We need our own box of disposable tips for 1000 µL hand pipettes: 96 tips standing ready under a lid. Research labs get through these daily, and we now resell someone else's. Plan on about 500,000 filled boxes a year. It's a cheap consumable, so every gram and second counts. We're a labware firm with a toolroom, machining, sheet metal, thermoforming, extrusion, moulding, die cutting and printing, plus the usual suppliers of fasteners, springs, sheet and film.

The pipettes are fixed. Their cone is 6.8 mm across at its end and widens by 0.07 mm per mm. Multichannel heads have a 9 mm pitch and take 8 or 12 tips at once; reckon on 25 N a tip to seal. Each tip must hold the full 1000 µL with air left below the cone, and come off with no more than 30 N. People will also put our tips in racks they already own, which have plain 7.9 mm holes. The inside of the tip touches samples, so nothing may leach.

One hand holds the pipette, so the other must open the box with under 10 N. The lid has to stay attached, and stay open out of the way. Shut, the box keeps dust out and the tips in place even upside down, and you can see how full it is. Labs refill it, wipe it with ethanol or bleach, and steam it shut at 121 °C for 15 minutes. Empty, it should come apart by hand for washing, with under 20 N, and go back together only the right way. Boxes get stacked five high. Keep a shut box within 135 mm wide, 110 mm deep and 100 mm high, and under 180 g full. We need a space of at least 40 x 25 mm for contents and lot number.

---

**What a row of twelve asks for**

The hardest moment is a twelve-channel head coming down: 12 x 25 = 300 N on one row, in any of the eight rows. That force has to reach the bench without the tip points touching anything. The other loads are small. Four full boxes on a fifth weigh about 4 x 0.16 x 9.81 = 6 N.

Steam at 121 °C rules out polystyrene and PET. Polypropylene (PP) stands steam, ethanol and bleach, is cheap and light, and can be clear, frosted or coloured. The box is PP throughout; the tips are medical PP.

**Hang the tips, don't stand them**

Tips could stand on their points in wells. The point is 1.5 mm across with a 0.8 mm orifice, so it has 1.26 mm² of material. At 25 N that is 20 MPa on the one edge that must stay perfect. I hang each tip by a shoulder under its collar instead.

A perforated plate must therefore sit high in the box. Moulded in one with the walls, it would need an open bottom for the tool's core, and the points would hang over the bench dust. So the box is a closed tub with a separate deck, which also comes out for washing.

The heights follow. The floor's upper face is at 2 mm, the points clear it by 2.5 mm, and 60 mm of tip hangs below the deck's working face, which is therefore at 64.5 mm. The collars stand 16 mm above that, and the lid's ceiling is 2.8 mm higher still. Turned over, a tip slides 2.8 mm and stays in its hole.

**A bore that seals at 25 N**

The bore is 7.4 mm at the top and narrows by 0.07 mm per mm for 13 mm, the pipette's own taper. A bevel opens the mouth to 7.8 mm, so a cone 0.5 mm off centre still enters. Two beads, 0.01 mm high, meet the cone first, at (7.38 - 6.8) / 0.07 = 8.3 mm. At 8.7 mm, where I estimate 25 N, they are stretched by 0.03 mm, or 0.4%. Beads this low also strip off the mould core.

Below the cone there is room for about 1.3 mL. A 1000 µL fill stands 58 mm up and the cone ends at 67 mm.

The shoulder is flat out to 8.2 mm, so it rests on a plain 7.9 mm hole. A bevel from there to 8.5 mm fits our own countersink. Eight shallow flutes lighten the lower collar and leave 2.1 mm² of seat: 25 / 2.1 = 12 MPa, or 17 MPa at the 36 N that the ends of a full row get. The graduations are steps of 0.05 mm that all grow towards the collar, so the mould draws off them.

**Keeping the deck from sagging**

A plain 1.6 mm plate fails at once. Taken as a beam over its 76 mm span, even without its holes, it would sink 300 x 76³ / (48 x 1400 x 40) = 49 mm. The pitch leaves only 1.1 mm between 7.9 mm holes, so stiffness has to come from depth. Crossed ribs run between the holes, 5.2 mm deep at the skirt and 22.2 mm at mid-span. They slope at 45°, so they stay deep near the skirt.

Ribs of 13.2 mm with a 20° slope would save 10 g, but I estimate that the middle of a twelve-tip row would then sink 0.4 mm more than its ends. The middle tips would get 12 N and the end ones 47 N. Bending falls with the cube of the depth, plate included: (14.5 / 23.5)³ = 0.23. The ribs also shear, and thin towards their tips, so I reckon on a third of the sag for each newton. The middle tips then get about 18 N and sink 18 x 0.4 / 12 / 3 = 0.2 mm. The end ones get 0.2 x (47 - 12) / 0.4 = 18 N more, or about 36 N.

The deck's skirt stands on a ledge inside the base. Each wall has a recessed, arched panel, and the panel's top is that ledge. The four corners remain as hollow columns down to the bench. Thick posts would do the same job, but would cool slowly and sink.

**Snapping the deck in, one way round**

Eight pips inside the rim reach 0.5 mm over the deck's edge. Their undersides slope 40°, so a pull on the front tab spreads the walls and frees the deck; the slope would lock only at a friction of tan 40° = 0.84. A 3.5 mm key on the rear ledge fits a notch in the skirt. Turned round, the deck stands on the key and does not click home at the rear.

**A lid for one hand**

A film hinge would save the pegs, but base and lid would then be one moulding, laid open about 170 mm long, and a torn hinge would end the box's life. I want a lid that can be replaced. A metal pin would add a part and meet bleach. So forked arms on the lid clip over 3 mm pegs on the base. Each fork's throat is 2.5 mm, and its slit front jaw springs 0.5 mm once, at assembly.

At 105° the lid's rear wall lands on the lugs, 8.5 mm from the pivot, and its weight keeps it there. A 5 N push at the lip becomes 5 x 89 / 8.5 = 52 N at the pegs. The stop is placed so that this force runs across the throats into the deep rear jaws, and not out through the snap.

At the front, a tongue with a window springs over a nose on the base, with 1.6 mm of overlap. A thumb under the 3.5 mm lip frees it. The lid laps the base by 3.5 mm with about 0.3 mm of play, which keeps dust out and lets steam in. Corner rims on top locate the next box's feet.

**Shapes the moulds can leave**

At 500,000 boxes and 48 million tips a year, injection moulding is the only sensible process. Thermoformed tubs would be cheap, but could not form the pegs.

- **Base:** the tool parts at the ledge, 58 mm up. The pegs lie on that plane and need no slide; the nose needs one. Blades reach the pips' undersides through small ports in the ledge, which the deck's skirt covers. The gate sits in a well under the floor.
- **Deck:** the tool parts at the holes' narrowest point, and the skirt, ribs and holes are drafted away from it.
- **Lid:** slides form the window and lip, and the forks' keyholes. The gate is in a central dimple.
- **Tip:** with 64 cavities, 48 million tips take 750,000 shots. Walls are 0.35 to 0.6 mm in the cone and up to about 1 mm in the collar. The parting is at the mouth, away from the seal.

The label is die-cut from self-adhesive PP film. We buy granules and film, and no hardware.

**Putting it together**

Snap the deck into the base, tab forward. Drop in the 96 tips. Stick the label on the lid, clip the lid's forks over the pegs and shut it.

**Check against the brief**

- **Shut size:** met; 122 x 100 x 86.5 mm over lip, lugs and stacking rims (limit 135 x 110 x 100).
- **Mass:** met; about 160 g (limit 180), of which the tips are 96 x 0.69 = 66 g.
- **1000 µL with air below the cone:** met; 9 mm of air.
- **9 mm pitch:** met; the holes are 9 mm apart and the collars 8.6 mm wide.
- **Sealing at 25 N:** to be tested for a single tip, missed in a row of twelve. There the deck's sag leaves the middle tips about 18 N and gives the end ones about 36 N. This is the main weak spot. Ribs much deeper than 22.2 mm would thin to under 0.6 mm between the holes. So a stiffer material for the deck, or a prop under its middle, has to be worked out before release, until a full row seals within 300 N; the model has neither. As no deck shares 300 N quite evenly, the middle tips must still be shown to seal at a little under 25 N. How a row of eight shares its 200 N has yet to be worked out.
- **Ejection under 30 N:** met for a single tip at a friction of 0.18: 25 x (0.18 - 0.035) / (0.18 + 0.035) = 17 N. Not shown at the ends of a twelve-tip row: about 36 x 17 / 25 = 24 N, but 30 N at a friction of 0.4. The friction on the pipette's cone has to be measured before release.
- **300 N on a row:** to be tested. I estimate that the base's walls buckle at about 1.5 times this, with the load on the front row.
- **Other racks:** the tips hang in a 7.9 mm hole, but stand 16 mm proud, so a low lid may not shut. Partly missed. A higher shoulder would sink the tip further, but its point might then touch the rack's floor. To be settled before release: which racks must shut, and what room do they have above and below the plate?
- **Opening under 10 N:** to be tested; estimated at 3 to 7 N. A full box weighs only 1.6 N, so the same hand has to hold the base down. If it can't do both, the catch needs less overlap.
- **Lid attached, open and out of the way:** open, it rests at 105°, behind the base: met. I estimate that a straight pull of about 13 N takes it off the pegs, so how well it stays attached is to be tested; if too little, the throats must be narrower.
- **Tips kept in upside down:** met; the lid allows 2.8 mm.
- **Dust:** to be tested; the lid laps the base but does not seal.
- **Seeing how full it is:** met, through the clear lid.
- **Deck out under 20 N, one way in:** the key is met; the force is estimated at 5 to 11 N and is to be tested.
- **Steam, ethanol, bleach, no leaching:** PP suits all of them; warping, the label's adhesive and extracts are to be tested.
- **Five high:** met; 6 N on four lid ribs of about 0.7 mm² is 2 MPa, and PP yields at about 30.
- **Marking space:** met; 45 x 28 mm (at least 40 x 25).
- **Cost:** not costed; material, moulds, cycle times and filling have to be priced.

Two more points stay open. An open lid leaned on at its lip may yield at a fork's root from about 8 N, so the root must be made deeper or thicker before release. The tip's collar has only 0.18° of draft outside, so its release depends on shrinkage and a good polish. A trial cavity must prove it, or the collar needs more taper.

design.py (build123d, millimetres) builds the pieces and their assembly, and ends with product, the parts list, where each made piece names the folder of its shop programs. Its other words: bodies: what moves as one, the first standing still; joins: how the copies of a body hold; joints: a tree, each at 0 in the pose drawn; after: joints that move first; holds_by: the pair that keeps a setting, or hand, or load; stops: copies that meet at the end of a range; order: each copy with the way it comes from, and how far; show: about six seconds of the product at work; comes_out: pulls right out; yearly: how many are made in a year; spec: the ratings, loads, sizes and flows of such a product.

FILE: design.py
"""Hinged box of 96 pipette tips, 1000 µL."""
from math import cos, pi, radians, sin, tan

from build123d import *


PITCH, COLUMNS, ROWS = 9, 12, 8  # pitch 9, for multichannel pipettes
DRAFT, FINE_DRAFT, ROOT_R = 1.5, 0.6, 0.4
LEAN, FINE_LEAN = tan(radians(DRAFT)), tan(radians(FINE_DRAFT))

# Base, about the middle of its underside
BASE_L, BASE_W, BASE_H, BASE_R, WALL = 119, 82, 66, 6.5, 1.2
SHOULDER = 58  # carries the deck; the tub is widest here
FOOT_H, PANEL_DEPTH, ARCH_R, EDGE_R = 0.8, 2.5, 7, 1
WELL_D, WELL_H = 8, 0.8  # keeps the gate's stub off the bench
ARCH_L, ARCH_W = 93, 56  # widths of the panels at the bench
STIFFENER_X, STIFFENER_Y = 4 * PITCH, 2 * PITCH
STIFFENER_ROOT, STIFFENER_TIP, STIFFENER_DEPTH = 1.6, 0.6, 1.2
RECESS_L, RECESS_H, RECESS_DEPTH = 17, 3.6, 0.3  # in the rim, over the nose
PIP_X, PIP_Y, PIP_L = 2.5 * PITCH, 2 * PITCH, 4  # they snap over the deck's edge
PIP_HOLD, PIP_PLAY, PIP_SLOPE, PIP_LAND = 0.5, 0.1, 40, 0.1  # the underside slopes, so that a pull on the tab frees the deck
PORT_DRAFT = 3  # the mould reaches under each pip through a port in the shoulder, which the deck's skirt covers
KEY_X, KEY_T, KEY_H, KEY_PLAY = PITCH / 2, 0.9, 3.5, 0.5  # on the rear shoulder: the deck seats only with its tab forward
NOSE_L, NOSE_H, NOSE_OUT, NOSE_Z = 7, 3, 2, 59.4
NOSE_TIP_L, NOSE_TIP_H, NOSE_RISE = 5, 0.4, 1
RAMP_T, RAMP_RISE = 2, 0.5  # a rib on the nose leads the tongue over it

# Hinge: forks clipped over pegs. The open lid's wall lies on the lugs, which loads the forks across their throats
PIVOT_Y, PIVOT_Z, PEG_D, PEG_L, PEG_PLAY = 44.7, SHOULDER, 3, 5.6, 0.25
LUG_X, LUG_T, LUG_R, LUG_DROP = 47.5, 1.5, 2.5, 20
STOP_ARM, STOP_L = 8.5, 2  # where the lid lands, behind the pivot
FORK_GAP, FORK_T, FORK_R, FORK_BACK, FORK_RISE = 2.1, 1.5, 3.1, 7.5, 21  # a fork stands on each side of a lug
THROAT, FORK_MOUTH, SLIT_W, SLIT_H = 2.5, 3.4, 1.2, 4.2  # the front jaw springs once, as the lid is clipped on
FULL_OPEN, OPEN = 105, 70

# Lid, about the middle of its rim
LID_WALL, LID_PLAY, LID_H, LID_LAP = 1.2, 0.3, 22, 3.5
LID_L, LID_W = (size + 2 * (LID_PLAY + LID_WALL) for size in (BASE_L, BASE_W))
BEVEL_W, BEVEL_H = 0.4, 1.2  # leads the rim and the tongue over the base
LID_R, LID_Z = BASE_R + LID_PLAY + LID_WALL, BASE_H - LID_LAP
LID_RIB_X, LID_RIB_T, LID_RIB_DEPTH = 5 * PITCH, 0.7, 2.5
STACK_H, STACK_X, STACK_Y = 2, 45.5, 26  # corner rims that locate the next box
STACK_PLAY, STACK_SLOPE = 0.3, 30  # round its feet
DIMPLE_D, DIMPLE_H = 5, 0.6  # the gate's seat
PLAQUE_L, PLAQUE_W, PLAQUE_R, PLAQUE_DEPTH, PLAQUE_AT = 67, 21, 3, 0.1, (-16, 26)
TONGUE_L, TONGUE_END, TONGUE_H, WINDOW_L, WINDOW_H = 17, 12, 5.5, 8, 3.1  # it springs out with the front wall
LIP_OUT, LIP_H = 3.5, 1.2
LABEL_L, LABEL_W, LABEL_R, LABEL_T, LABEL_AT = 45, 28, 3, 0.1, (-31, -22)

# Deck, about the middle of its skirt's lower edge
DECK_PLAY, DECK_H, PLATE = 0.2, 6.8, 1.6
DECK_L, DECK_W = (size - 2 * (WALL + DECK_PLAY) for size in (BASE_L, BASE_W))
DECK_R = BASE_R - WALL - DECK_PLAY
FIELD_L, FIELD_W, FIELD_R, FIELD_DEPTH = 110, 74, 4.5, 0.3
HOLE_D = 7.9  # tip hole 1000
SINK_D, LEAD_IN = 8.7, 0.5  # the countersink leads a tip in and centres it
SKIRT_T, SKIRT_BEVEL = 1.4, 1.2  # the bevel leads the skirt past the pips
WEB_T, BELLY, BELLY_L, BELLY_W, BELLY_SLOPE = 1.4, 17, 108, 72, 45  # crossed ribs, deepest at mid-span
TAB_L, TAB_TOP, TAB_H, TAB_R = 19.5, 15.5, 6, 2
SEAT = DECK_H - FIELD_DEPTH
WAIST = SEAT - LEAD_IN  # the holes are narrowest here, and the skirt widest

# Tip, about its point
TIP_L, PROUD = 76, 16
MOUTH_D, SEAL_TAPER, SEAL_L = 7.4, 0.07, 13  # tip 1000: takes tip cone 1000
MOUTH_BEVEL = 0.2  # leads the pipette's cone in
COLLAR_D, COLLAR_H = 8.6, 9
RING_R, RING_IN, RING_DOWN = 0.25, 0.01, (1.7, 3.4)
FINS, FIN_D, FLUTE_W, FLUTE_D = 8, 8.5, 1.4, 8.2  # they carry the collar down to its shoulder
LAND_D = 8.2  # the square shoulder rests on tip hole 1000, and its bevelled rim in the countersink
BORE = [(0.8, 0), (3.8, 18), (6, 44), (MOUTH_D - SEAL_TAPER * SEAL_L, TIP_L - SEAL_L), (MOUTH_D, TIP_L)]  # (d, z)
CONE = [(1.5, 0), (4.7, 18), (6.7, 44), (7.4, TIP_L - COLLAR_H)]  # (d, z), without the steps
MARKS, MARK_STEP, MARK_RISE = (100, 250, 500, 1000), 0.05, 0.1  # graduations in µL, as steps in the line of draw
TIP_Z = SHOULDER + SEAT + PROUD - TIP_L

# Each wall of the base: its turn from the rear, and its distance from the middle
WALLS = [(0, BASE_W / 2), (90, BASE_L / 2), (180, BASE_W / 2), (270, BASE_L / 2)]
PIP_PLACES = [Rot(0, 0, turn) * Pos(side * (PIP_Y if turn % 180 else PIP_X), half - WALL - DECK_PLAY, SHOULDER + DECK_H + PIP_PLAY) for turn, half in WALLS for side in (-1, 1)]


def rounded(length, width, radius, z=0, inset=0):
    """A rounded rectangle at height z."""
    with BuildSketch(Plane.XY.offset(z), mode=Mode.PRIVATE) as outline:
        RectangleRounded(length - 2 * inset, width - 2 * inset, radius - inset)
    return outline.sketch


def blade(at, length, width, up, down):
    """A thin block that is drafted both ways from the parting."""
    with BuildPart(mode=Mode.PRIVATE) as part:
        with BuildSketch(Plane(at)) as plan:
            Rectangle(length, width)
        extrude(plan.sketch, up, taper=FINE_DRAFT)
        extrude(plan.sketch, -down, taper=FINE_DRAFT)
    return part.part


def tub(inset):
    """The base under its shoulder: four columns and four arched panels, so far inside its skin."""
    top = SHOULDER - WALL + inset
    with BuildPart(mode=Mode.PRIVATE) as part:
        extrude(rounded(BASE_L, BASE_W, BASE_R, SHOULDER, inset), -SHOULDER, taper=DRAFT)
        for turn, half in WALLS:
            width = ARCH_W if turn % 180 else ARCH_L
            with BuildSketch(Plane.XZ.rotated((0, 0, turn)).offset(half)) as arch:
                Trapezoid(width + 2 * inset, top, 90 - DRAFT, align=(Align.CENTER, Align.MIN))
                fillet(arch.vertices().group_by(Axis.Y)[-1], ARCH_R + inset)
            extrude(amount=-3 * PANEL_DEPTH, mode=Mode.SUBTRACT)
            if not inset:
                skin = Plane(arch.sketch.faces()[0])
                fillet([e for e in part.edges(Select.NEW) if e.center().Z > FOOT_H and all(skin.to_local_coords(e @ t).Z > -PANEL_DEPTH for t in (0, 1))], EDGE_R)
        extrude(rounded(BASE_L, BASE_W, BASE_R, SHOULDER, PANEL_DEPTH + inset), FOOT_H - SHOULDER, taper=DRAFT)
        if inset:
            split(bisect_by=Plane.XY.offset(FOOT_H + inset))
            fillet(part.edges().group_by(Axis.Z)[0], ROOT_R)
        else:
            extrude(rounded(BASE_L, BASE_W, BASE_R, 0, PANEL_DEPTH + (SHOULDER - FOOT_H) * LEAN), FOOT_H, mode=Mode.SUBTRACT)
    return part.part


def dome(d, height):
    """A shallow cap that stands on z = 0."""
    ball = (d**2 / 4 + height**2) / (2 * height)
    with BuildPart(mode=Mode.PRIVATE) as cap:
        with Locations((0, 0, height - ball)):
            Sphere(ball, rotation=(90, 0, 0))
        split(bisect_by=Plane.XY)
    return cap.part


def make_lug():
    """The right-hand lug, with its peg and the stop for the open lid."""
    root, pivot = BASE_W / 2 - WALL / 2, Vector(PIVOT_Y, PIVOT_Z)
    wall = LID_W / 2 + (LID_Z - PIVOT_Z) * LEAN - PIVOT_Y
    far, near = (pivot + Vector(wall - arm * LEAN, arm).rotate(Axis.Z, -FULL_OPEN) for arm in (STOP_ARM, STOP_ARM - STOP_L))
    with BuildPart(mode=Mode.PRIVATE) as lug:
        with BuildSketch(Plane.YZ) as side:
            Polygon((root, PIVOT_Z - LUG_DROP), (far.X, PIVOT_Z - LUG_R), far, near, (PIVOT_Y + LUG_R, near.Y), (PIVOT_Y, PIVOT_Z + LUG_R), (root, PIVOT_Z + LUG_R), align=None)
            fillet(side.vertices().sort_by(Axis.Y)[1], LUG_R)
        extrude(amount=BASE_L / 2)
        add(blade((LUG_X, PIVOT_Y, PIVOT_Z), LUG_T, 30, LUG_DROP, LUG_DROP), mode=Mode.INTERSECT)
        with Locations((LUG_X, PIVOT_Y, PIVOT_Z)):
            Cylinder(PEG_D / 2, PEG_L, rotation=(0, 90, 0))
    return lug.part


def make_pip():
    """About the deck's top edge, with y into the wall."""
    root, rim, slope = 2 * DECK_PLAY, BASE_H - SHOULDER - DECK_H - PIP_PLAY, tan(radians(PIP_SLOPE))
    with BuildPart(mode=Mode.PRIVATE) as pip:
        with BuildSketch(Plane.YZ):
            Polygon((root, -root * slope), (root, rim), (-PIP_HOLD, PIP_HOLD * slope + PIP_LAND), (-PIP_HOLD, PIP_HOLD * slope), align=None)
        extrude(amount=PIP_L / 2, both=True)
    return pip.part


def make_port():
    """The room under a pip, down through the shoulder."""
    gap, drop, slope = DECK_PLAY + DECK_H * FINE_LEAN, DECK_H + PIP_PLAY + WALL, tan(radians(PIP_SLOPE))
    with BuildPart(mode=Mode.PRIVATE) as port:
        with BuildSketch(Plane.YZ):
            Polygon((-PIP_HOLD, PIP_HOLD * slope), (-PIP_HOLD - drop * tan(radians(PORT_DRAFT)), -drop), (gap + drop * FINE_LEAN, -drop), (gap, -gap * slope), align=None)
        extrude(amount=PIP_L, both=True)
        with BuildSketch(Plane.XY.offset(PIP_HOLD)):
            Rectangle(PIP_L, PIP_L)
        extrude(amount=-PIP_HOLD - drop, taper=-PORT_DRAFT, mode=Mode.INTERSECT)
    return port.part


def make_base():
    band, floor = BASE_H - SHOULDER, FOOT_H + WALL
    with BuildPart() as base:
        add(tub(0))
        extrude(rounded(BASE_L, BASE_W, BASE_R, SHOULDER), band, taper=FINE_DRAFT)
        extrude(rounded(BASE_L, BASE_W, BASE_R, SHOULDER, WALL), band, taper=-FINE_DRAFT, mode=Mode.SUBTRACT)
        add(tub(WALL), mode=Mode.SUBTRACT)
        # the gate's well
        add(Pos(0, 0, floor) * dome(WELL_D, WELL_H))
        add(Pos(0, 0, FOOT_H) * dome(WELL_D, WELL_H), mode=Mode.SUBTRACT)
        # upright ribs inside the panels, between the rows of tips
        for turn, half in WALLS:
            along = STIFFENER_Y if turn % 180 else STIFFENER_X
            plane = Plane.XY.offset(SHOULDER).rotated((0, 0, turn))
            with BuildSketch(plane):
                with Locations(*[(side * along, PANEL_DEPTH + WALL - half) for side in (-1, 1)]):
                    Polygon((-STIFFENER_ROOT / 2, -0.1), (STIFFENER_ROOT / 2, -0.1), (STIFFENER_TIP / 2, STIFFENER_DEPTH), (-STIFFENER_TIP / 2, STIFFENER_DEPTH), align=None)
            extrude(amount=SHOULDER - floor + WALL / 2, dir=plane.y_dir * LEAN - plane.z_dir)
        # pips and key for the deck
        with Locations(*PIP_PLACES):
            add(make_pip())
            add(make_port(), mode=Mode.SUBTRACT)
        with BuildSketch(Plane.XY.offset(SHOULDER)):
            with Locations((KEY_X, BASE_W / 2 - 1.5 * WALL)):
                Rectangle(KEY_T, 2 * WALL)
        extrude(amount=KEY_H, taper=FINE_DRAFT)
        # the recess in the front of the rim
        extrude(Pos(0, -BASE_W / 2, BASE_H - RECESS_H) * Face.make_rect(RECESS_L, 2 * RECESS_DEPTH), RECESS_H, taper=-FINE_DRAFT, mode=Mode.SUBTRACT)
        # the catch's nose: a ramp above, a steep face below
        for out, length, high, z in ((-0.1, NOSE_L, NOSE_H, NOSE_Z), (NOSE_OUT, NOSE_TIP_L, NOSE_TIP_H, NOSE_Z + NOSE_RISE)):
            with BuildSketch(Plane.XZ.offset(BASE_W / 2 + out)):
                with Locations((0, z + high / 2)):
                    RectangleRounded(length, high, 0.4 * high)
        loft()
        with BuildSketch(Plane.YZ):
            wall, crest = RECESS_DEPTH - BASE_W / 2 + 0.1, NOSE_Z + NOSE_RISE + NOSE_TIP_H
            Polygon((-BASE_W / 2 - NOSE_OUT, crest), (wall, crest), (wall, NOSE_Z + NOSE_H + RAMP_RISE), align=None)
        extrude(amount=RAMP_T / 2, both=True)
        lug = make_lug()
        add([lug, lug.mirror(Plane.YZ)])
    return base.part


def make_deck():
    under = DECK_H - PLATE
    with BuildPart() as deck:
        outline = rounded(DECK_L, DECK_W, DECK_R, WAIST)
        extrude(outline, DECK_H - WAIST, taper=FINE_DRAFT)
        extrude(outline, -WAIST, taper=FINE_DRAFT)
        foot = deck.faces().sort_by(Axis.Z)[0]
        chamfer(foot.edges(), LEAD_IN, SKIRT_BEVEL, reference=foot)
        extrude(rounded(DECK_L, DECK_W, DECK_R, under, SKIRT_T), -under, taper=-FINE_DRAFT, mode=Mode.SUBTRACT)
        fillet(deck.edges().filter_by_position(Axis.Z, under - 0.05, under + 0.05), ROOT_R)
        extrude(rounded(FIELD_L, FIELD_W, FIELD_R, SEAT), FIELD_DEPTH, mode=Mode.SUBTRACT)
        # crossed ribs between the holes
        with BuildPart():
            with BuildSketch(Plane.XY.offset(under)):
                with GridLocations(PITCH, 0, COLUMNS - 1, 1):
                    Rectangle(WEB_T, DECK_W - 1.5 * SKIRT_T)
            extrude(amount=-under - BELLY, taper=FINE_DRAFT)
            with BuildSketch(Plane.XY.offset(under)):
                with GridLocations(0, PITCH, 1, ROWS - 1):
                    Rectangle(DECK_L - 1.5 * SKIRT_T, WEB_T)
            extrude(amount=-under - BELLY, taper=FINE_DRAFT)
            with BuildPart(mode=Mode.INTERSECT):
                Box(DECK_L, DECK_W, under, align=(Align.CENTER, Align.CENTER, Align.MIN))
                extrude(Face.make_rect(BELLY_L, BELLY_W), -BELLY, taper=90 - BELLY_SLOPE)
        # the holes run on down between the ribs
        with BuildPart(mode=Mode.PRIVATE) as hole:
            with BuildSketch(Plane.XZ):
                Polygon((0, -BELLY), (HOLE_D / 2 + (WAIST + BELLY) * FINE_LEAN, -BELLY), (HOLE_D / 2, WAIST), (SINK_D / 2, SEAT), (0, SEAT), align=None)
            revolve(axis=Axis.Z)
        with GridLocations(PITCH, PITCH, COLUMNS, ROWS):
            add(hole.part, rotation=(0, 0, 45), mode=Mode.SUBTRACT)
        # lift tab
        with BuildPart():
            with BuildSketch(Plane.XZ) as tab:
                Polygon((-TAB_L / 2, DECK_H), (TAB_L / 2, DECK_H), (TAB_TOP / 2, DECK_H + TAB_H), (-TAB_TOP / 2, DECK_H + TAB_H), align=None)
                fillet(tab.vertices().group_by(Axis.Y)[-1], TAB_R)
            extrude(amount=DECK_W)
            add(blade((0, (WALL - DECK_W) / 2 + 0.1, DECK_H), 2 * TAB_L, WALL, TAB_H, 1), mode=Mode.INTERSECT)
        # notch for the base's key
        with BuildSketch(Plane.XY.offset(KEY_H + KEY_PLAY)):
            with Locations((KEY_X, DECK_W / 2)):
                Rectangle(KEY_T + 2 * KEY_PLAY, 3 * SKIRT_T)
        extrude(amount=-KEY_H - KEY_PLAY, taper=-DRAFT, mode=Mode.SUBTRACT)
    return deck.part


def keyhole():
    """A fork's bore, its throat, and the slit that frees its front jaw."""
    bore = (PEG_D + PEG_PLAY) / 2
    with BuildSketch(Plane.YZ, mode=Mode.PRIVATE) as hole:
        with Locations((PIVOT_Y, PIVOT_Z - LID_Z)):
            Circle(bore)
            Polygon((-FORK_MOUTH / 2, -FORK_R), (FORK_MOUTH / 2, -FORK_R), (THROAT / 2, -bore), (THROAT / 2, 0), (-THROAT / 2, 0), (-THROAT / 2, -bore), align=None)
            with Locations((SLIT_W / 2 - bore, SLIT_H / 2)):
                SlotOverall(SLIT_H, SLIT_W, rotation=90)
    return hole.sketch


def make_fork(x):
    """A right-hand hinge arm. The thin front jaw springs over the peg; the deep rear one bears the load at the stop."""
    y, z, wall = PIVOT_Y, PIVOT_Z - LID_Z, LID_W / 2 - LID_WALL / 2
    with BuildPart(mode=Mode.PRIVATE) as fork:
        with BuildSketch(Plane.YZ) as side:
            jaw = Vector(y, z) + Vector(FORK_R, 0).rotate(Axis.Z, -45)
            Polygon((y - FORK_R, z), jaw, (y + FORK_BACK, 0), (wall - FORK_RISE * LEAN, FORK_RISE), (y - FORK_R - 0.1, BEVEL_H), align=None)
            fillet(side.vertices().sort_by(Axis.X)[-1], FORK_R)
            with Locations((y, z)):
                Circle(FORK_R)
        extrude(amount=BASE_L / 2)
        extrude(keyhole(), BASE_L / 2, mode=Mode.SUBTRACT)
        add(blade((x, y, 0), FORK_T, 30, FORK_RISE, FORK_RISE), mode=Mode.INTERSECT)
    return fork.part


def make_lid():
    ceiling, tab_top = LID_H - LID_WALL, SHOULDER + DECK_H + TAB_H - LID_Z
    with BuildPart() as lid:
        extrude(rounded(LID_L, LID_W, LID_R), LID_H + STACK_H, taper=DRAFT)
        extrude(rounded(LID_L, LID_W, LID_R, 0, LID_WALL), ceiling, taper=DRAFT, mode=Mode.SUBTRACT)
        fillet(lid.edges().filter_by_position(Axis.Z, ceiling - 0.1, ceiling + 0.1), ROOT_R)
        rim = lid.faces().sort_by(Axis.Z)[0]
        chamfer(rim.inner_wires()[0].edges(), BEVEL_W, BEVEL_H, reference=rim)
        # corner rims
        extrude(rounded(BASE_L, BASE_W, BASE_R, LID_H, SHOULDER * LEAN - STACK_PLAY), STACK_H, taper=-STACK_SLOPE, mode=Mode.SUBTRACT)
        for plane, half in ((Plane.XZ, STACK_X), (Plane.YZ, STACK_Y)):
            with BuildSketch(plane):
                with Locations((0, LID_H + STACK_H)):
                    Trapezoid(2 * (half + STACK_H), STACK_H, 45, align=(Align.CENTER, Align.MIN), rotation=180)
            extrude(amount=LID_L, both=True, mode=Mode.SUBTRACT)
        # ribs land on the base's rim; the middle ones end above the deck's tab
        for x in (-LID_RIB_X, 0, LID_RIB_X):
            for side in (-1, 1):
                low = tab_top + LID_PLAY if x == 0 else LID_LAP
                with BuildSketch(Plane.XY.offset(low)):
                    with Locations((x, side * (LID_W / 2 - LID_WALL - LID_RIB_DEPTH / 2))):
                        Rectangle(LID_RIB_T, LID_RIB_DEPTH)
                extrude(amount=ceiling - low, taper=-FINE_DRAFT)
        # central dimple and plaque
        dimple = Rot(180, 0, 0) * dome(DIMPLE_D, DIMPLE_H)
        add(Pos(0, 0, ceiling) * dimple)
        add(Pos(0, 0, LID_H) * dimple, mode=Mode.SUBTRACT)
        extrude(Pos(PLAQUE_AT) * rounded(PLAQUE_L, PLAQUE_W, PLAQUE_R, LID_H), -PLAQUE_DEPTH, mode=Mode.SUBTRACT)
        # catch tongue, with a window for the nose and a lip for the thumb
        front = -LID_W / 2
        with BuildPart():
            with BuildSketch(Plane.YZ):
                end = front - TONGUE_H * LEAN
                inside = [(end + LID_WALL - BEVEL_W, -TONGUE_H), (end + LID_WALL + BEVEL_H * LEAN, BEVEL_H - TONGUE_H), (front + LID_WALL + BEVEL_H * LEAN, BEVEL_H)]
                Polygon((front + BEVEL_H * LEAN, BEVEL_H), (end + LIP_H * LEAN, LIP_H - TONGUE_H), (end - LIP_OUT, LIP_H - TONGUE_H), (end - LIP_OUT, -TONGUE_H), *inside, align=None)
            extrude(amount=TONGUE_L, both=True)
            with BuildSketch(Plane.XZ) as tongue:
                Polygon((-TONGUE_L / 2, 0), (-TONGUE_END / 2, -TONGUE_H), (TONGUE_END / 2, -TONGUE_H), (TONGUE_L / 2, 0), (TONGUE_L / 2, BEVEL_H), (-TONGUE_L / 2, BEVEL_H), align=None)
                Rectangle(WINDOW_L, WINDOW_H, align=(Align.CENTER, Align.MAX), mode=Mode.SUBTRACT)
            extrude(amount=LID_W, mode=Mode.INTERSECT)
        for side in (-1, 1):
            fork = make_fork(LUG_X + side * (FORK_GAP + FORK_T) / 2)
            add([fork, fork.mirror(Plane.YZ)])
    return lid.part


def make_label():
    with BuildPart() as label:
        extrude(rounded(LABEL_L, LABEL_W, LABEL_R), LABEL_T)
    return label.part


def level(volume):
    """How high so many µL stand in the tip."""
    for (d0, z0), (d1, z1) in zip(BORE, BORE[1:]):
        taper = (d1 - d0) / (z1 - z0)
        full = pi * (d1**3 - d0**3) / (12 * taper)
        if volume <= full:
            return z0 + ((d0**3 + 12 * taper * volume / pi) ** (1 / 3) - d0) / taper
        volume -= full


def radius(profile, z):
    return next(d0 + (d1 - d0) * (z - z0) / (z1 - z0) for (d0, z0), (d1, z1) in zip(profile, profile[1:]) if z <= z1) / 2


def make_tip():
    neck, levels = TIP_L - COLLAR_H, [level(mark) for mark in MARKS]
    heights = sorted([z for d, z in CONE] + levels + [z + MARK_RISE for z in levels])
    foot = [(d / 2, TIP_L - PROUD - LEAD_IN * (SINK_D - d) / (SINK_D - HOLE_D)) for d in (LAND_D, FIN_D)]
    with BuildPart() as tip:
        # collar, fluted under its neck to leave the fins
        with BuildSketch(Plane.XZ):
            Polygon((0, foot[0][1]), *foot, (COLLAR_D / 2, TIP_L), (0, TIP_L), align=None)
        revolve(axis=Axis.Z)
        with BuildSketch(Plane.XY.offset(neck)):
            with PolarLocations((FLUTE_D + FLUTE_W) / 2, FINS, 180 / FINS):
                Rectangle(FLUTE_W, FLUTE_W)
        extrude(amount=-COLLAR_H, taper=-FINE_DRAFT, mode=Mode.SUBTRACT)
        # graduated cone
        with BuildSketch(Plane.XZ):
            Polygon((0, 0), *[(radius(CONE, z) + MARK_STEP * sum(z > at for at in levels), z) for z in heights], (0, neck), align=None)
        revolve(axis=Axis.Z)
        # bore, with its sealing beads and lead-in
        with BuildSketch(Plane.XZ):
            mouth = [(radius(BORE, TIP_L - LEAD_IN), TIP_L - LEAD_IN), (MOUTH_D / 2 + MOUTH_BEVEL, TIP_L)]
            Polygon((0, 0), *[(d / 2, z) for d, z in BORE[:-1]], *mouth, (0, TIP_L), align=None)
            with Locations(*[(radius(BORE, TIP_L - down) - RING_IN + RING_R, TIP_L - down) for down in RING_DOWN]):
                Circle(RING_R, mode=Mode.SUBTRACT)
        revolve(axis=Axis.Z, mode=Mode.SUBTRACT)
    return tip.part


LID_PLACE = Pos(0, PIVOT_Y, PIVOT_Z) * Rot(-OPEN, 0, 0) * Pos(0, -PIVOT_Y, LID_Z - PIVOT_Z)
TIP_PLACES = [Pos(0, 0, TIP_Z) * place for place in GridLocations(PITCH, PITCH, COLUMNS, ROWS)]

if __name__ == "__main__":
    tip = make_tip()
    assembly = Compound(children=[
        make_base(),  # Base-1
        Pos(0, 0, SHOULDER) * make_deck(),  # Deck-1
        LID_PLACE * make_lid(),  # Lid-1
        LID_PLACE * Pos(*LABEL_AT, LID_H) * make_label(),  # Label-1
        *[place * tip for place in TIP_PLACES],  # Tip
    ])

TIPS = [f"Tip-{n + 1}" for n in range(COLUMNS * ROWS)]
UP, LID_UP = [0, 0, 1], [0, sin(radians(OPEN)), cos(radians(OPEN))]
SHUT, AJAR, WIDE = -OPEN, 4 - OPEN, FULL_OPEN - OPEN
TIP_LIFT, DECK_LIFT = 80, 65
CONE_TOUCH, CONE_SEAT, TIP_ON = 8.3, 8.7, 25  # the pipette's cone meets the beads, and seals this deep under this force
LIP_AT = list((LID_PLACE * Pos(0, -LID_W / 2 - LIP_OUT / 2, LIP_H / 2 - TONGUE_H)).position)
TAB_AT = [0, (WALL - DECK_W) / 2, SHOULDER + DECK_H + TAB_H - TAB_R]
MOUTH_AT = list((TIP_PLACES[0] * Pos(0, 0, TIP_L)).position)
COLLAR_AT = list((TIP_PLACES[0] * Pos(0, 0, TIP_L - COLLAR_H / 2)).position)

product = {
    "name": "Hinged box of 96 pipette tips, 1000 µL",
    "yearly": 500000,
    "pieces": {
        "Base": {"folder": "base", "material": "PP", "finish": "frosted clear plastic"},
        "Deck": {"folder": "deck", "material": "PP", "finish": "#d9cf1a plastic"},
        "Lid": {"folder": "lid", "material": "PP", "finish": "clear"},
        "Label": {"folder": "label", "material": "PP", "finish": "#8fb0dc plastic"},  # self-adhesive film
        "Tip": {"folder": "tip", "material": "PP medical", "finish": "#35b8cc translucent plastic"},
    },
    "bodies": {"base": ["Base-1"], "lid": ["Lid-1", "Label-1"], "deck": ["Deck-1", *TIPS[1:]], "tip": TIPS[:1]},
    "joins": [
        ["Label-1", "Lid-1", "glue"],  # the film's own pressure-sensitive adhesive
        ["Lid-1", "Base-1", "snap"],  # the forks on the pegs, which still turn, and the front catch when shut
        ["Deck-1", "Base-1", "snap"],  # the pips over its edge; a pull on the tab undoes it
        *[[name, "Deck-1", "rests"] for name in TIPS[1:]],
    ],
    "joints": [
        # The lid turns freely: the catch holds it shut, and its weight holds it open on the lugs
        {"name": "lid", "type": "hinge", "on": "base", "moves": "lid", "at": [0, PIVOT_Y, PIVOT_Z], "axis": [-1, 0, 0], "range": [SHUT, WIDE], "holds_by": "posed"},
        # The pips hold the deck down; the hand carries it once it is past them
        {"name": "deck", "type": "slide", "on": "base", "moves": "deck", "at": [0, 0, SHOULDER], "axis": UP, "range": [0, DECK_LIFT], "after": {"lid": WIDE}, "comes_out": True, "holds_by": ["Deck-1", "Base-1"]},
        {"name": "tip", "type": "slide", "on": "deck", "moves": "tip", "at": list(TIP_PLACES[0].position), "axis": UP, "range": [0, TIP_LIFT], "after": {"lid": WIDE}, "comes_out": True},
    ],
    "stops": [{"joint": "lid", "at": SHUT, "between": ["Lid-1", "Base-1"]}, {"joint": "lid", "at": WIDE, "between": ["Lid-1", "Base-1"]}, {"joint": "deck", "at": 0, "between": ["Deck-1", "Base-1"]}],
    "order": [
        {"put": ["Base-1"]},
        {"put": ["Deck-1"], "from": UP, "travel": 30},
        {"put": TIPS, "from": UP, "travel": 80},
        {"group": "cover", "steps": [{"put": ["Lid-1"]}, {"put": ["Label-1"], "from": LID_UP, "travel": 10}]},
        {"put": ["@cover"], "from": LID_UP, "travel": 30},
    ],
    "show": [
        {"move": {"lid": SHUT}, "seconds": 1.2},
        {"move": {"lid": WIDE}, "seconds": 1.4},
        {"move": {"tip": TIP_LIFT}, "seconds": 1.4},
        {"move": {"tip": 0}, "seconds": 1.2},
        {"move": {"lid": 0}, "seconds": 0.8},
    ],
    "spec": {
        "mates": [["Tip-1", "tip 1000"], ["Deck-1", "tip hole 1000"], ["Tip-1", "pitch 9"]],
        "grams": 160,
        "wetted": ["Tip-1"],
        "meets": ["water", "ethanol", "bleach", "autoclave"],
        "range_c": [4, 121],
        "loads": [{"on": "Deck-1", "newtons": COLUMNS * TIP_ON, "way": [0, 0, -1], "at": [0, 0, SHOULDER + SEAT]}],  # seating a row of twelve tips
        "acts": [
            {"act": "free the catch", "joint": "lid", "from": SHUT, "to": AJAR, "grip": "Lid-1", "at": LIP_AT, "hold": "Base-1", "by": [["Lid-1", "Base-1"]], "source": "worked",
             "curve": [[SHUT, 0.1], [SHUT + 0.2, 0.1], [SHUT + 0.7, 4], [SHUT + 0.9, 0.5], [SHUT + 2.2, 0.4], [SHUT + 3.5, 0.1], [AJAR, 0.1]]},
            {"act": "swing the lid open", "joint": "lid", "from": AJAR, "to": WIDE, "grip": "Lid-1", "at": LIP_AT, "hold": "Base-1", "by": [["Lid-1", "Base-1"]], "source": "worked",
             "curve": [[AJAR, 0.1], [-5, 0], [WIDE, -0.07]]},
            {"act": "tip on", "mate": "tip cone 1000", "from": 0, "to": CONE_SEAT, "grip": "Tip-1", "at": MOUTH_AT, "hold": "Base-1", "by": ["taper of the pipette's cone in the collar"], "source": "worked",
             "curve": [[0, 0], [CONE_TOUCH, 0.2], [CONE_SEAT, TIP_ON]]},
            {"act": "lift the tip out", "joint": "tip", "from": 0, "to": TIP_LIFT, "grip": "Tip-1", "at": COLLAR_AT, "hold": "Base-1", "by": [], "source": "worked",
             "curve": [[0, 0.01], [TIP_LIFT, 0.01]]},
            {"act": "swing the lid down", "joint": "lid", "from": WIDE, "to": AJAR, "grip": "Lid-1", "at": LIP_AT, "hold": "Base-1", "by": [["Lid-1", "Base-1"]], "source": "worked",
             "curve": [[WIDE, 0.07], [-5, 0], [AJAR, -0.1]]},
            {"act": "click the catch shut", "joint": "lid", "from": AJAR, "to": SHUT, "grip": "Lid-1", "at": LIP_AT, "hold": "Base-1", "by": [["Lid-1", "Base-1"]], "source": "worked",
             "curve": [[AJAR, -0.1], [SHUT + 3.4, -0.1], [SHUT + 2.4, 3.2], [SHUT + 2.2, 0.3], [SHUT + 0.7, 0.3], [SHUT + 0.5, -1], [SHUT, 0]]},
            {"act": "tip eject", "mate": "tip cone 1000", "from": 0, "to": 4, "grip": "Tip-1", "at": MOUTH_AT, "hold": "Tip-1", "by": ["taper of the pipette's cone in the collar"], "source": "worked",
             "curve": [[0, 0], [0.1, 17], [0.4, 0], [4, 0]]},
            {"act": "refill a tip", "joint": "tip", "from": TIP_LIFT, "to": 0, "grip": "Tip-1", "at": COLLAR_AT, "hold": "Base-1", "by": [], "source": "worked",
             "curve": [[TIP_LIFT, -0.01], [0, -0.01]]},
            # The deck is changed when it is empty. It tilts on its rear edge, so the pips let go from front to rear
            {"act": "pull the deck out", "joint": "deck", "from": 0, "to": DECK_LIFT, "grip": "Deck-1", "at": TAB_AT, "hold": "Base-1", "by": [["Deck-1", "Base-1"]], "source": "worked",
             "curve": [[0, 1], [0.1, 1], [0.5, 8.1], [0.7, 3.1], [6.2, 3.1], [7.4, 1], [DECK_LIFT, 1]]},
            {"act": "press a full deck in", "joint": "deck", "from": DECK_LIFT, "to": 0, "grip": "Deck-1", "at": TAB_AT, "hold": "Base-1", "by": [["Deck-1", "Base-1"]], "source": "worked",
             "curve": [[DECK_LIFT, -1], [7.4, -1], [6.3, 5.4], [6.1, 1.1], [0.6, 1.1], [0.5, -7.1], [0.1, -1], [0, 5]]},
        ],
    },
}
